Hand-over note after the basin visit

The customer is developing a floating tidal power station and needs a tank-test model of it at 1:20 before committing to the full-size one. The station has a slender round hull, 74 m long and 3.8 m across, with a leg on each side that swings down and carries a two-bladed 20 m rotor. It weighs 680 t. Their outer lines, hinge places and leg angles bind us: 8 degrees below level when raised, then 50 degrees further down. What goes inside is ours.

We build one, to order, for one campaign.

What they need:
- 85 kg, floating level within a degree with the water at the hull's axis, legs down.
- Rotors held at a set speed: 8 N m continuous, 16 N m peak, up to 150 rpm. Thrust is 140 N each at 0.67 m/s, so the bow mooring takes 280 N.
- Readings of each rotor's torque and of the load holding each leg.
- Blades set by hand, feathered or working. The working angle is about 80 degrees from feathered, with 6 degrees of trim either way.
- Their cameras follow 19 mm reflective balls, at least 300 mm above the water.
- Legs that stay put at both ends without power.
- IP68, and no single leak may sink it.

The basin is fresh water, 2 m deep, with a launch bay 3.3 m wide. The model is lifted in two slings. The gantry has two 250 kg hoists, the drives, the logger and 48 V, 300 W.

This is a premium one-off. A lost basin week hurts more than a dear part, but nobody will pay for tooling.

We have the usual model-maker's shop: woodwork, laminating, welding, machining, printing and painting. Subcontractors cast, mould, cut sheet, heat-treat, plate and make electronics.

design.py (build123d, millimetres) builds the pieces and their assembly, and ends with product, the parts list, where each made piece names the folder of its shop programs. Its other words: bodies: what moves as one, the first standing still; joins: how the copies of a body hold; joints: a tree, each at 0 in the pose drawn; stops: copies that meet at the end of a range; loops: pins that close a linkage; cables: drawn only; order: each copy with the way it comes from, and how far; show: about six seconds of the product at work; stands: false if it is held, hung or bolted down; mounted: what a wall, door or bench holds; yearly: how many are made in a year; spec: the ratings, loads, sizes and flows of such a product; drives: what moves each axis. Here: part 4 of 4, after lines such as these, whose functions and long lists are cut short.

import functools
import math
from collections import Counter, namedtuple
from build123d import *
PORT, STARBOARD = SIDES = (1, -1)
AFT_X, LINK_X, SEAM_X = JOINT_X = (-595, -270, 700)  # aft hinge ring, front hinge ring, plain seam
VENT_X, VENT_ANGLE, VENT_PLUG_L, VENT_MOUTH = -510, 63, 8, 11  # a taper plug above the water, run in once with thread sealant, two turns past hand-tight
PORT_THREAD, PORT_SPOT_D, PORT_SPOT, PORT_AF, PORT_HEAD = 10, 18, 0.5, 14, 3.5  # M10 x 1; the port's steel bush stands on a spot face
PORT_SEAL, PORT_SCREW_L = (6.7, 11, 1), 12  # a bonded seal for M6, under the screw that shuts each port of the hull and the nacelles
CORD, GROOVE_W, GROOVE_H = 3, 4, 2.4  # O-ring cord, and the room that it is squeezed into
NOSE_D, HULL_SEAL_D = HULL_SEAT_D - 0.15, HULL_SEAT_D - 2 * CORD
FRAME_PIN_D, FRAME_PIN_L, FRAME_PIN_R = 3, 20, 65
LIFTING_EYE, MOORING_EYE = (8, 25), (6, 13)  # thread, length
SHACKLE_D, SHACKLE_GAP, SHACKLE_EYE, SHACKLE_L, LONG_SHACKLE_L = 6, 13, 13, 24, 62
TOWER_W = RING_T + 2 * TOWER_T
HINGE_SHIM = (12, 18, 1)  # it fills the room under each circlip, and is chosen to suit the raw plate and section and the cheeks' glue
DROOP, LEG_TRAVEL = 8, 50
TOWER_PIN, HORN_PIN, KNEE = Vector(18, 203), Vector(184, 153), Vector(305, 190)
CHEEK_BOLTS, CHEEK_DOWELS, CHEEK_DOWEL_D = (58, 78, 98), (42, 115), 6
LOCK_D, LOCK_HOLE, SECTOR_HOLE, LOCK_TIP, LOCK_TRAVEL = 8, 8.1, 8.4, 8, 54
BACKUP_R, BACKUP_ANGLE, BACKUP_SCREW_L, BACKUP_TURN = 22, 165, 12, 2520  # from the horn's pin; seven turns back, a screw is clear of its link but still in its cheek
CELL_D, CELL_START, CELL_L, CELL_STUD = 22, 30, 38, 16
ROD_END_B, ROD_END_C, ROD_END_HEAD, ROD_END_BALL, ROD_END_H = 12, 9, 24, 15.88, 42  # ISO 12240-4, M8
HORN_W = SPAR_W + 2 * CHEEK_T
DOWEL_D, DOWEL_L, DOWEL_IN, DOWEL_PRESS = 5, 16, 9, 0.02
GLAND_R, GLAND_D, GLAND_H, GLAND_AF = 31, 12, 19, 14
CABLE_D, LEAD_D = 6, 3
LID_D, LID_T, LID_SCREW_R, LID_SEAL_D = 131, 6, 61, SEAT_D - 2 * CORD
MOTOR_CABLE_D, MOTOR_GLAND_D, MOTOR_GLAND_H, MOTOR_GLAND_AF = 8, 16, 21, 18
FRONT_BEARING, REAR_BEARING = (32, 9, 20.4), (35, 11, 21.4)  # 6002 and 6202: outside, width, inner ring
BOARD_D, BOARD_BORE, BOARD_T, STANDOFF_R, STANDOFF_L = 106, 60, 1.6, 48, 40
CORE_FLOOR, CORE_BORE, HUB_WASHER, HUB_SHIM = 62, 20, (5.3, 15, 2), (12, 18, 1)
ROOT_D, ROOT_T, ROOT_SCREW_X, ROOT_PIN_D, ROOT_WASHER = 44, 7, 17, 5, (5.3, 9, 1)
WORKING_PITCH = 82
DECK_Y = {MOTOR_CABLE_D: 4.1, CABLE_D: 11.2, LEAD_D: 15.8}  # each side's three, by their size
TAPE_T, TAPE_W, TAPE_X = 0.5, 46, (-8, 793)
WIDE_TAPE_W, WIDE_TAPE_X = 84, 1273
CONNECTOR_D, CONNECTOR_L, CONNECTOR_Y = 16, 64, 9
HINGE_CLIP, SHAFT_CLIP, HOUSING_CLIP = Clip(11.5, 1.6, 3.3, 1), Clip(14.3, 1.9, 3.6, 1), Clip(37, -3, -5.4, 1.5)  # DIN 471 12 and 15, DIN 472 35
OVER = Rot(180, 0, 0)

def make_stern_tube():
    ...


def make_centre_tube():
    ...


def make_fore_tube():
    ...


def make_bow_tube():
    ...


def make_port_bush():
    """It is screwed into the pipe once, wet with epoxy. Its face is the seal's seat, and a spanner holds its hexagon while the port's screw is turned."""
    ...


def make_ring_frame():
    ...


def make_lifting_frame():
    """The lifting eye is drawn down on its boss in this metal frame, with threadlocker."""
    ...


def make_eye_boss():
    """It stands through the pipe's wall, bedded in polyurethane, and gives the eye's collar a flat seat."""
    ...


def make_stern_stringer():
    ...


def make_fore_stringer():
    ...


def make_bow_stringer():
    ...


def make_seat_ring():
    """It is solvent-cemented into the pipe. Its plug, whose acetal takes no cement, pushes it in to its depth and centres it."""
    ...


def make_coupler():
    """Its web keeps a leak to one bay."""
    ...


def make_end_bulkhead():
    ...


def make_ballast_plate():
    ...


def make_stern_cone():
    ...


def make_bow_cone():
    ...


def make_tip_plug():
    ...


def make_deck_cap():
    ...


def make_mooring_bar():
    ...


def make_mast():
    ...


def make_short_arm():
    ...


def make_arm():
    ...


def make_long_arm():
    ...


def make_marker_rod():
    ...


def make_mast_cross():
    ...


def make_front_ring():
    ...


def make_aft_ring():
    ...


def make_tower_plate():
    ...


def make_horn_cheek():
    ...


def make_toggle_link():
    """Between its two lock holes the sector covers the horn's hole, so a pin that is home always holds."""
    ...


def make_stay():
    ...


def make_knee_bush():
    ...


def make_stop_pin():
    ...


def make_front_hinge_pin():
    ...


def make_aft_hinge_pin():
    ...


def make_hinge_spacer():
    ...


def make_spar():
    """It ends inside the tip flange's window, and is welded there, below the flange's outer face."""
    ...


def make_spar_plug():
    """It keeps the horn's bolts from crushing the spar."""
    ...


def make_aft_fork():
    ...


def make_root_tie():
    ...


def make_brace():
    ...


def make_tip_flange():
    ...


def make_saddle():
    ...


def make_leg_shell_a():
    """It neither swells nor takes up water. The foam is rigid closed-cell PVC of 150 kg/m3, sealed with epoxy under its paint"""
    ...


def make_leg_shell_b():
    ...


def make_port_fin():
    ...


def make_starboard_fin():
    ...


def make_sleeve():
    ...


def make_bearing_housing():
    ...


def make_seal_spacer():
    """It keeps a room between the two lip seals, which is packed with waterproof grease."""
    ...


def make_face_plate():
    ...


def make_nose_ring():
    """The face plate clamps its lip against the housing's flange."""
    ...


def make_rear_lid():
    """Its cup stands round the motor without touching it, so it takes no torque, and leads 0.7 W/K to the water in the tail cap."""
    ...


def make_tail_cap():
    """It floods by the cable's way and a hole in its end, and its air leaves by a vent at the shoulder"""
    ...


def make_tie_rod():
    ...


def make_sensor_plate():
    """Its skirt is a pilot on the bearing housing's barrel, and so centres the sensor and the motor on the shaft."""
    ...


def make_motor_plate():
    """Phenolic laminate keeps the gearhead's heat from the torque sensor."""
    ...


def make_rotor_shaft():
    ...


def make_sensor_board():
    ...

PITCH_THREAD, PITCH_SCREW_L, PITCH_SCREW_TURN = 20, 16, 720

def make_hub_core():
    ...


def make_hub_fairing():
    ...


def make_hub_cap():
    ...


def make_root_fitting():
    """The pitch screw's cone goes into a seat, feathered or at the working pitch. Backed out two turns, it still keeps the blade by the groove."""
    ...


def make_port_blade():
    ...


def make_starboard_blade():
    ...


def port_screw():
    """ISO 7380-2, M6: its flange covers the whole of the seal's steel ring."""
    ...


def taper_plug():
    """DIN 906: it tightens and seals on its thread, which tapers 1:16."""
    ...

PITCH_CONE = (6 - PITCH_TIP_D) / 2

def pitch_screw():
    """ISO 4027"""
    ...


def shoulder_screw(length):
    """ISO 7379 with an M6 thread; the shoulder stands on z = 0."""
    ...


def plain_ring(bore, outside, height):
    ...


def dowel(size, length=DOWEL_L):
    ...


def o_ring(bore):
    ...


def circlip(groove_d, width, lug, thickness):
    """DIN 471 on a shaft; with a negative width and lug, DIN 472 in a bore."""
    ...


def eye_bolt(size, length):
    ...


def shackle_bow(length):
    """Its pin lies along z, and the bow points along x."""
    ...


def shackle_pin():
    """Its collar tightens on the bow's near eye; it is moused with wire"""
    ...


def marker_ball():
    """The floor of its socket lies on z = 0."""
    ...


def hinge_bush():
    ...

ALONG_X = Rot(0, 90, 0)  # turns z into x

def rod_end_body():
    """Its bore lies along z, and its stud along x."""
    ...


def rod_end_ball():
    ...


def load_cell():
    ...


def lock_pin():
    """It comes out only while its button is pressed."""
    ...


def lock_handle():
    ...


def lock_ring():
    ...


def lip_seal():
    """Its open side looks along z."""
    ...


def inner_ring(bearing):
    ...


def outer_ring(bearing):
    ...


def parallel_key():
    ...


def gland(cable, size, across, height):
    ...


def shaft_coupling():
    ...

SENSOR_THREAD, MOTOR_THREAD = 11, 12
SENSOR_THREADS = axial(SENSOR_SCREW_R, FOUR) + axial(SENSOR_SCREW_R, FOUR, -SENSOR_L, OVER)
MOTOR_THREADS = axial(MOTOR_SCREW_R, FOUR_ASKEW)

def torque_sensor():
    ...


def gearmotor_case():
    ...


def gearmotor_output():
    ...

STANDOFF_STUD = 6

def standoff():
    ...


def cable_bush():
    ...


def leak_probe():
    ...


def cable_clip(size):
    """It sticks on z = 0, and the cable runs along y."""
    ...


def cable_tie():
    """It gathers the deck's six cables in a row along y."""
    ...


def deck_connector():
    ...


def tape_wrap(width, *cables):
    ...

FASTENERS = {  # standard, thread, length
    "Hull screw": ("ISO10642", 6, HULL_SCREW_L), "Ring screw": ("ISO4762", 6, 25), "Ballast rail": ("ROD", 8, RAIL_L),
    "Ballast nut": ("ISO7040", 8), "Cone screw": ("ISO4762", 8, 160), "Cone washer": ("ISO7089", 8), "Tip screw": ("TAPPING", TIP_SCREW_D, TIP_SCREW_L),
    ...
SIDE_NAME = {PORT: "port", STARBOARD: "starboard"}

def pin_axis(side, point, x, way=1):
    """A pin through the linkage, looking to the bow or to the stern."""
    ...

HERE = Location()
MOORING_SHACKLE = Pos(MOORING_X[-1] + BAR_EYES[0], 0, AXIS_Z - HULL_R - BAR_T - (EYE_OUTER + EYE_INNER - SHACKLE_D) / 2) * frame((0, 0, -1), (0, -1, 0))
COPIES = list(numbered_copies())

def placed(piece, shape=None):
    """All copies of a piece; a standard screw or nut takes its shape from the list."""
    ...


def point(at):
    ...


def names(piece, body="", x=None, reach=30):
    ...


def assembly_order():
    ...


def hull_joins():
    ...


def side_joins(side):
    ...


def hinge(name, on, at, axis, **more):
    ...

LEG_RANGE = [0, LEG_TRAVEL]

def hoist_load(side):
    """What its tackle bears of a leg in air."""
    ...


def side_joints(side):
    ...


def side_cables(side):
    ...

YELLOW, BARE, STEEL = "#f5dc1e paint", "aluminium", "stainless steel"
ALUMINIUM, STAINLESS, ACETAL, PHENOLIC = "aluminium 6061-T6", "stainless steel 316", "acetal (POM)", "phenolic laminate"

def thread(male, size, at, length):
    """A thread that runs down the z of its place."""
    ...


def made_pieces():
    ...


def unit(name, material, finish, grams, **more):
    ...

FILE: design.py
def bought_pieces():
    pieces = {name: {"bought": f"{standard} {'' if standard == 'TAPPING' else 'M'}{'x'.join(map(str, sizes))}", "finish": "blackened steel" if name == "Hull screw" else STEEL}
              for name, (standard, *sizes) in FASTENERS.items()}
    pieces |= {name: {"bought": f"ORING {bore}x{CORD}"} for name, bore in (("Hull seal", HULL_SEAL_D), ("Housing seal", LID_SEAL_D), ("Lid seal", LID_SEAL_D))}
    pieces |= {name: {"bought": f"ISO2338 {size}x{length}", "finish": STEEL} for name, size, length in (
        ("Saddle dowel", DOWEL_D, DOWEL_L), ("Root dowel", ROOT_PIN_D, DOWEL_L), ("Cheek dowel", CHEEK_DOWEL_D, HORN_W), ("Frame pin", FRAME_PIN_D, FRAME_PIN_L))}
    pieces |= {f"{end} {ring} ring": {"bought": f"BEARING {number}"} for end, number in (("Front", 6002), ("Rear", 6202)) for ring in ("inner", "outer")}
    pieces |= {name: unit("parallel key DIN6885 A 4 x 4 x 16, stainless A4", STAINLESS, STEEL, 1.9) for name in ("Coupling key", "Hub key")}
    for name, (size, length), rating in (("Lifting eye", LIFTING_EYE, "long shank, 140 kg"), ("Mooring eye", MOORING_EYE, "75 kg")):
        pieces[name] = unit(f"eye bolt M{size} x {length}, {rating}, stainless A2", "stainless steel 304", STEEL, 47, threads=[thread(True, size, HERE, length)])
    for name, length, grams in (("Tower pin", TOWER_W, 15), ("Horn pin", HORN_W, 27)):
        pieces[name] = unit(f"shoulder screw 8 x {length}, M6, ISO 7379, stainless", STAINLESS, STEEL, grams, threads=[thread(True, 6, Pos(0, 0, -2.6), 8.4)])
    rod_end, ball_lock = "rod end M8, male, right-hand, bore 8, 10 kN, stainless", "push-button ball lock pin 8 x 50 with lanyard ring, stainless, 28 kN double shear"
    gearmotor = "brushless servo gearmotor 56 mm, 48 V 150 W, planetary 20:1, 8 N m, with winding thermistor, multi-turn absolute encoder and one moulded-on flying lead, 8 mm x 8 m"
    shackle_eye = thread(False, 6, Pos(0, 0, -SHACKLE_GAP / 2), SHACKLE_D)
    return pieces | {
        "Rod end": unit(rod_end, STAINLESS, STEEL, 21.7, threads=[thread(True, 8, ALONG_X * Pos(0, 0, ROD_END_H), 25)]),
        "Rod end ball": unit(rod_end, STAINLESS, "chrome", 10.3),
        "Lock pin": unit(ball_lock, "stainless steel 304", STEEL, 29),
        "Lock handle": unit(ball_lock, "PA6", "black plastic", 5.9),
        "Lock ring": unit(ball_lock, "stainless steel 304", STEEL, 0.4),
        "Pitch screw": unit(f"cone point set screw ISO 4027 M6 x {PITCH_SCREW_L}, stainless A4, with locking patch", STAINLESS, STEEL, 2.6, threads=[thread(True, 6, HERE, PITCH_SCREW_L - PITCH_CONE)]),
        "Gearmotor": unit(gearmotor, "steel", "black paint", 2100, threads=[thread(False, 5, at, MOTOR_THREAD) for at in MOTOR_THREADS]),
        "Gearmotor output": unit(gearmotor, "steel", "bright steel", 56),
        "Torque sensor": unit("hollow reaction torque sensor 20 N m, 80 x 24, full bridge 5 V", STAINLESS, STEEL, 620, threads=[thread(False, 5, at, SENSOR_THREAD) for at in SENSOR_THREADS]),
        "Load cell": unit("submersible in-line load cell 2 kN, M8, full bridge 5 V, IP68", STAINLESS, STEEL, 85,
                          threads=[thread(False, 8, OVER, CELL_STUD), thread(True, 8, Pos(0, 0, CELL_L + CELL_STUD), CELL_STUD)]),
        "Coupling": unit("backlash-free jaw coupling size 14, 30 x 50, keyed clamp hubs, bores 12, 98 Shore A spider, 12.5 N m, 25 N m peak", "aluminium", BARE, 70),
        "Cable bush": unit("nylon snap-in cable bush for a 10 hole", "PA6", "black plastic", 0.4),
        "Leak probe": unit("water leak probe, two contacts, 5 V", "FR4", "green plastic", 2),
        "Deck connector": unit("waterproof in-line connector, 8 poles and screen, IP68", "PA6", "black plastic", 35),
        "Gland": unit("brass cable gland M12 x 1.5 with O-ring, cable 3 to 6.5 mm, IP68", "brass", "nickel-plated", 14.8, threads=[thread(True, GLAND_D, HERE, 6)]),
        "Motor gland": unit("brass cable gland M16 x 1.5 with O-ring, cable 5 to 9 mm, IP68", "brass", "nickel-plated", 25, threads=[thread(True, MOTOR_GLAND_D, HERE, 6)]),
        "Vent plug": unit("taper screw plug DIN906 M10x1, stainless A4, hexagon socket 5", STAINLESS, STEEL, 3.9,
                          threads=[thread(True, PORT_THREAD, HERE, VENT_PLUG_L) | {"taper": "1:16"}]),
        "Port screw": unit(f"flanged button head screw ISO 7380-2 M6 x {PORT_SCREW_L}, stainless A4", STAINLESS, STEEL, 4.4, threads=[thread(True, 6, HERE, PORT_SCREW_L)]),
        "Port seal": unit("bonded seal M6, 6.7 x 11 x 1, nitrile on stainless", STAINLESS, STEEL, 0.4),
        "Lip seal": unit("rotary shaft seal 15 x 26 x 7, type A, nbr, stainless spring", "rubber NBR", "black rubber", 5.5),
        "Hinge bush": unit("flanged plain bush 12 x 14 x 6, flange 20, plastic", "filled pa6 with solid lubricant", "dark grey plastic", 0.6),
        "Hinge clip": unit("circlip DIN 471 for a 12 shaft, stainless", "stainless spring steel 301", STEEL, 0.5),
        "Hinge shim": unit("shim ring DIN 988, 12 x 18 x 1, stainless", "stainless spring steel 301", STEEL, 1.1),
        "Shaft clip": unit("circlip DIN 471 for a 15 shaft", "spring steel", "blackened steel", 0.7),
        "Housing clip": unit("circlip DIN 472 for a 35 bore", "spring steel", "blackened steel", 3.3),
        "Hub washer": unit("thick washer DIN 7349 M5, 15 x 2, stainless", STAINLESS, STEEL, 2.4),
        "Root washer": unit("small washer ISO 7092 M5, 9 x 1, stainless A4", STAINLESS, STEEL, 0.3),
        "Hub shim": unit("shim ring DIN 988, 12 x 18 x 1, stainless", "stainless spring steel 301", STEEL, 1.1),
        "Standoff": unit("brass board pillar M3 x 40, male and female", "brass", "brass", 8.9,
                         threads=[thread(True, 3, HERE, STANDOFF_STUD), thread(False, 3, Pos(0, 0, STANDOFF_L), STANDOFF_STUD)]),
        "Shackle": unit("D shackle 6 mm, stainless, 250 kg", STAINLESS, STEEL, 21, threads=[shackle_eye]),
        "Long shackle": unit("long D shackle 6 mm, stainless, 250 kg", STAINLESS, STEEL, 36, threads=[shackle_eye]),
        "Shackle pin": unit("shackle screw pin M6 x 25, stainless", STAINLESS, STEEL, 9, threads=[{**shackle_eye, "male": True}]),
        "Marker": unit("reflective tracking ball 19 mm", "ABS", "#e4d6cc plastic", 3),
        "Cable clip": unit("self-adhesive cable clip for 6 mm", "PA6", YELLOW, 0.6, flexible=True),
        "Motor clip": unit("self-adhesive cable clip for 8 mm", "PA6", YELLOW, 0.7, flexible=True),
        "Cable tie": unit("cable tie 2.5 x 160, nylon, 80 N", "PA6", "black plastic", 0.3, flexible=True),
        "Tape": unit("PVC tape 46 wide, three turns", "PVC", "#f2d416 plastic", 19, flexible=True),
        "Wide tape": unit("PVC tape, two widths lapped", "PVC", "#f2d416 plastic", 35, flexible=True)}


def for_sides(make):
    return [item for side in SIDES for item in make(side)]


def both(joint, value):
    return {f"{hand} {joint}": value for hand in SIDE_NAME.values()}


def all_four(joint, value):
    return both(f"{joint} 1", value) | both(f"{joint} 2", value)


if __name__ == "__main__":
    assembly = Compound(children=[
        *placed("Stern tube", make_stern_tube()),  # Stern tube
        *placed("Centre tube", make_centre_tube()),  # Centre tube
        *placed("Fore tube", make_fore_tube()),  # Fore tube
        *placed("Bow tube", make_bow_tube()),  # Bow tube
        *placed("Ring frame", make_ring_frame()),  # Ring frame
        *placed("Lifting frame", make_lifting_frame()),  # Lifting frame
        *placed("Eye boss", make_eye_boss()),  # Eye boss
        *placed("Stern stringer", make_stern_stringer()),  # Stern stringer
        *placed("Fore stringer", make_fore_stringer()),  # Fore stringer
        *placed("Bow stringer", make_bow_stringer()),  # Bow stringer
        *placed("Frame pin", dowel(FRAME_PIN_D, FRAME_PIN_L)),  # Frame pin
        *placed("Seat ring", make_seat_ring()),  # Seat ring
        *placed("Hull seal", o_ring(HULL_SEAL_D)),  # Hull seal
        *placed("Ballast rail"),  # Ballast rail
        *placed("Ballast plate", make_ballast_plate()),  # Ballast plate
        *placed("Ballast nut"),  # Ballast nut
        *placed("Coupler", make_coupler()),  # Coupler
        *placed("Hull screw"),  # Hull screw
        *placed("Vent plug", taper_plug()),  # Vent plug
        *placed("Port bush", make_port_bush()),  # Port bush
        *placed("Lifting eye", eye_bolt(*LIFTING_EYE)),  # Lifting eye
        *placed("Tape", tape_wrap(TAPE_W, *[(DECK_Y[size], size) for size in (MOTOR_CABLE_D, CABLE_D)])),  # Tape
        *placed("Wide tape", tape_wrap(WIDE_TAPE_W, (CONNECTOR_Y, CONNECTOR_D))),  # Wide tape
        *placed("Cable tie", cable_tie()),  # Cable tie
        *placed("Deck connector", deck_connector()),  # Deck connector
        *placed("Marker rod", make_marker_rod()),  # Marker rod
        *placed("Marker", marker_ball()),  # Marker
        *placed("Aft ring", make_aft_ring()),  # Aft ring
        *placed("Ring screw"),  # Ring screw
        *placed("Hinge bush", hinge_bush()),  # Hinge bush
        *placed("Front ring", make_front_ring()),  # Front ring
        *placed("Tower plate", make_tower_plate()),  # Tower plate
        *placed("Tower bolt"),  # Tower bolt
        *placed("Tower nut"),  # Tower nut
        *placed("Rod end ball", rod_end_ball()),  # Rod end ball
        *placed("Tower pin", shoulder_screw(TOWER_W)),  # Tower pin
        *placed("Tower washer"),  # Tower washer
        *placed("Shackle", shackle_bow(SHACKLE_L)),  # Shackle
        *placed("Shackle pin", shackle_pin()),  # Shackle pin
        *placed("End bulkhead", make_end_bulkhead()),  # End bulkhead
        *placed("Stern cone", make_stern_cone()),  # Stern cone
        *placed("Cone washer"),  # Cone washer
        *placed("Cone screw"),  # Cone screw
        *placed("Tip plug", make_tip_plug()),  # Tip plug
        *placed("Tip screw"),  # Tip screw
        *placed("Mast", make_mast()),  # Mast
        *placed("Stern cross", make_mast_cross()),  # Stern cross
        *placed("Long arm", make_long_arm()),  # Long arm
        *placed("Arm", make_arm()),  # Arm
        *placed("Mooring bar", make_mooring_bar()),  # Mooring bar
        *placed("Bar screw"),  # Bar screw
        *placed("Mooring eye", eye_bolt(*MOORING_EYE)),  # Mooring eye
        *placed("Bow cone", make_bow_cone()),  # Bow cone
        *placed("Deck cap", make_deck_cap()),  # Deck cap
        *placed("Bow cross", make_mast_cross()),  # Bow cross
        *placed("Short arm", make_short_arm()),  # Short arm
        *placed("Long shackle", shackle_bow(LONG_SHACKLE_L)),  # Long shackle
        *placed("Spar", make_spar()),  # Spar
        *placed("Spar plug", make_spar_plug()),  # Spar plug
        *placed("Aft fork", make_aft_fork()),  # Aft fork
        *placed("Root tie", make_root_tie()),  # Root tie
        *placed("Brace", make_brace()),  # Brace
        *placed("Leg shell a", make_leg_shell_a()),  # Leg shell a
        *placed("Leg shell b", make_leg_shell_b()),  # Leg shell b
        *placed("Port fin", make_port_fin()),  # Port fin
        *placed("Cheek bolt"),  # Cheek bolt
        *placed("Cheek nut"),  # Cheek nut
        *placed("Cheek dowel", dowel(CHEEK_DOWEL_D, HORN_W)),  # Cheek dowel
        *placed("Cable clip", cable_clip(CABLE_D)),  # Cable clip
        *placed("Motor clip", cable_clip(MOTOR_CABLE_D)),  # Motor clip
        *placed("Horn cheek", make_horn_cheek()),  # Horn cheek
        *placed("Front hinge pin", make_front_hinge_pin()),  # Front hinge pin
        *placed("Hinge shim", plain_ring(*HINGE_SHIM)),  # Hinge shim
        *placed("Hinge clip", circlip(*HINGE_CLIP)),  # Hinge clip
        *placed("Hinge spacer", make_hinge_spacer()),  # Hinge spacer
        *placed("Aft hinge pin", make_aft_hinge_pin()),  # Aft hinge pin
        *placed("Stop pin", make_stop_pin()),  # Stop pin
        *placed("Stop screw"),  # Stop screw
        *placed("Horn pin", shoulder_screw(HORN_W)),  # Horn pin
        *placed("Horn washer"),  # Horn washer
        *placed("Horn nut"),  # Horn nut
        *placed("Tip flange", make_tip_flange()),  # Tip flange
        *placed("Flange screw"),  # Flange screw
        *placed("Saddle", make_saddle()),  # Saddle
        *placed("Saddle dowel", dowel(DOWEL_D)),  # Saddle dowel
        *placed("Saddle screw"),  # Saddle screw
        *placed("Sleeve", make_sleeve()),  # Sleeve
        *placed("Bearing housing", make_bearing_housing()),  # Bearing housing
        *placed("Housing seal", o_ring(LID_SEAL_D)),  # Housing seal
        *placed("Housing screw"),  # Housing screw
        *placed("Lip seal", lip_seal()),  # Lip seal
        *placed("Seal spacer", make_seal_spacer()),  # Seal spacer
        *placed("Front outer ring", outer_ring(FRONT_BEARING)),  # Front outer ring
        *placed("Rear outer ring", outer_ring(REAR_BEARING)),  # Rear outer ring
        *placed("Housing clip", circlip(*HOUSING_CLIP)),  # Housing clip
        *placed("Gland", gland(CABLE_D, GLAND_D, GLAND_AF, GLAND_H)),  # Gland
        *placed("Nose ring", make_nose_ring()),  # Nose ring
        *placed("Face plate", make_face_plate()),  # Face plate
        *placed("Face screw"),  # Face screw
        *placed("Leak probe", leak_probe()),  # Leak probe
        *placed("Tie rod", make_tie_rod()),  # Tie rod
        *placed("Sensor plate", make_sensor_plate()),  # Sensor plate
        *placed("Tie screw"),  # Tie screw
        *placed("Torque sensor", torque_sensor()),  # Torque sensor
        *placed("Sensor screw"),  # Sensor screw
        *placed("Motor plate", make_motor_plate()),  # Motor plate
        *placed("Plate screw"),  # Plate screw
        *placed("Gearmotor", gearmotor_case()),  # Gearmotor
        *placed("Motor screw"),  # Motor screw
        *placed("Standoff", standoff()),  # Standoff
        *placed("Sensor board", make_sensor_board()),  # Sensor board
        *placed("Board screw"),  # Board screw
        *placed("Rear lid", make_rear_lid()),  # Rear lid
        *placed("Lid seal", o_ring(LID_SEAL_D)),  # Lid seal
        *placed("Lid screw"),  # Lid screw
        *placed("Motor gland", gland(MOTOR_CABLE_D, MOTOR_GLAND_D, MOTOR_GLAND_AF, MOTOR_GLAND_H)),  # Motor gland
        *placed("Port seal", plain_ring(*PORT_SEAL)),  # Port seal
        *placed("Port screw", port_screw()),  # Port screw
        *placed("Tail cap", make_tail_cap()),  # Tail cap
        *placed("Tail washer"),  # Tail washer
        *placed("Tail screw"),  # Tail screw
        *placed("Cable bush", cable_bush()),  # Cable bush
        *placed("Stay", make_stay()),  # Stay
        *placed("Rod end", rod_end_body()),  # Rod end
        *placed("Load cell", load_cell()),  # Load cell
        *placed("Jam nut"),  # Jam nut
        *placed("Toggle link", make_toggle_link()),  # Toggle link
        *placed("Knee bush", make_knee_bush()),  # Knee bush
        *placed("Knee bolt"),  # Knee bolt
        *placed("Knee nut"),  # Knee nut
        *placed("Lock pin", lock_pin()),  # Lock pin
        *placed("Lock handle", lock_handle()),  # Lock handle
        *placed("Lock ring", lock_ring()),  # Lock ring
        *placed("Backup screw"),  # Backup screw
        *placed("Rotor shaft", make_rotor_shaft()),  # Rotor shaft
        *placed("Front inner ring", inner_ring(FRONT_BEARING)),  # Front inner ring
        *placed("Rear inner ring", inner_ring(REAR_BEARING)),  # Rear inner ring
        *placed("Shaft clip", circlip(*SHAFT_CLIP)),  # Shaft clip
        *placed("Coupling key", parallel_key()),  # Coupling key
        *placed("Hub key", parallel_key()),  # Hub key
        *placed("Coupling", shaft_coupling()),  # Coupling
        *placed("Gearmotor output", gearmotor_output()),  # Gearmotor output
        *placed("Hub shim", plain_ring(*HUB_SHIM)),  # Hub shim
        *placed("Hub core", make_hub_core()),  # Hub core
        *placed("Hub washer", plain_ring(*HUB_WASHER)),  # Hub washer
        *placed("Hub screw"),  # Hub screw
        *placed("Hub fairing", make_hub_fairing()),  # Hub fairing
        *placed("Pitch screw", pitch_screw()),  # Pitch screw
        *placed("Hub cap", make_hub_cap()),  # Hub cap
        *placed("Cap screw"),  # Cap screw
        *placed("Port blade", make_port_blade()),  # Port blade
        *placed("Root fitting", make_root_fitting()),  # Root fitting
        *placed("Root dowel", dowel(ROOT_PIN_D)),  # Root dowel
        *placed("Root washer", plain_ring(*ROOT_WASHER)),  # Root washer
        *placed("Root screw"),  # Root screw
        *placed("Starboard fin", make_starboard_fin()),  # Starboard fin
        *placed("Starboard blade", make_starboard_blade()),  # Starboard blade
    ])

product = {
    "name": "Tank-test model of a floating tidal turbine",
    "yearly": 1,
    "pieces": made_pieces() | bought_pieces(),
    "bodies": {body: [copy.name for copy in COPIES if copy.body == body] for body in dict.fromkeys(copy.body for copy in COPIES)},
    "joins": hull_joins() + for_sides(side_joins),
    "joints": for_sides(side_joints) + [hinge("mooring shackle", "hull", MOORING_SHACKLE, (0, 1, 0), slack=True)],
    "loops": [{"between": [f"{hand} stay", f"{hand} toggle"], "at": point(pin_axis(side, KNEE, LINK_X)), "axis": [1, 0, 0]} for side, hand in SIDE_NAME.items()],
    "stops": [{"joint": f"{hand} leg", "at": at, "between": [names("Stop pin", hand)[0], names("Toggle link", hand)[0]]} for hand in SIDE_NAME.values() for at in LEG_RANGE],
    "drives": [{"joint": f"{hand} rotor", "by": names("Gearmotor", hand) + names("Gearmotor output", hand), "rated": 8, "peak": 16, "speed": 900, "brake": False}
               for hand in SIDE_NAME.values()],
    # The drives, logger, stop button and supplies stand on the gantry, isolated from the mains and fused on each rail. Screens are earthed there.
    # The 48 V supply comes with the model: 1,000 W, with a braking resistor for what the rotors feed back.
    # 48 V, 4 A rated and 8 A peak: from each four-quadrant drive, by the motor's own 8 mm flying lead, which has no joint in the nacelle or the water.
    #   Its keyed 10 A plug for the drive is fitted once it is threaded through the gland and the tail cap. It has 3 x 0.75 mm2 and
    #   a screened pair in a braid. The pair feeds the encoder and carries its digital position and the windings' heat: the drive commutates from
    #   it, and knows the blades' azimuth at power-up to park them level. The stop button cuts both drives and switches the windings onto resistors.
    # 12 V, 0.05 A: by the umbilical, the deck connector and the 6 mm signal cable (four pairs of 0.14 mm2 in a braid) to J1 of the sensor board.
    # 5 V from the board: the torque bridge on J2 and the leak probe on J3. Torque, heat and leak each go back by a pair of their own, against a
    #   reference core that carries no supply current, to the logger's differential inputs.
    # 5 V, 15 mA from the logger: each stay's load cell, by its own screened 3 mm lead.
    "cables": for_sides(side_cables),
    "order": assembly_order(),
    "show": [{"move": all_four("pitch screw", PITCH_SCREW_TURN), "seconds": 0.4},
             {"move": all_four("blade", WORKING_PITCH), "seconds": 1},
             {"move": all_four("pitch screw", 0) | all_four("backup screw", BACKUP_TURN) | both("lock", LOCK_TRAVEL), "seconds": 0.5},
             {"move": both("leg", LEG_TRAVEL), "seconds": 2},
             {"move": both("lock", 0) | all_four("backup screw", 0), "seconds": 0.5},
             {"move": both("rotor", 1080), "seconds": 3, "steady": True}],
    "stands": False,
    "mounted": ["Lifting eye-1", "Shackle-1"],  # it hangs from these in two slings, each on a hoist of its own, and floats on its moorings at work
    "spec": {"grams": 85000,  # scaled from the full-size machine's 680 t
             "volts": 48, "watts": 1000, "ip": 68,  # from the supply that comes with the model; the gantry's own gives 300 W
             "loads": [{"on": core, "newtons": 140, "way": [-1, 0, 0]} for core in names("Hub core")]  # thrust at 0.67 m/s, which the moorings take
             + [hoist_load(side) for side in SIDES]
             + [{"on": "Mooring eye-2", "newtons": 280, "way": [1, 0, 0]}, *({"joint": f"{hand} rotor", "newton_metres": 8} for hand in SIDE_NAME.values())]},
}
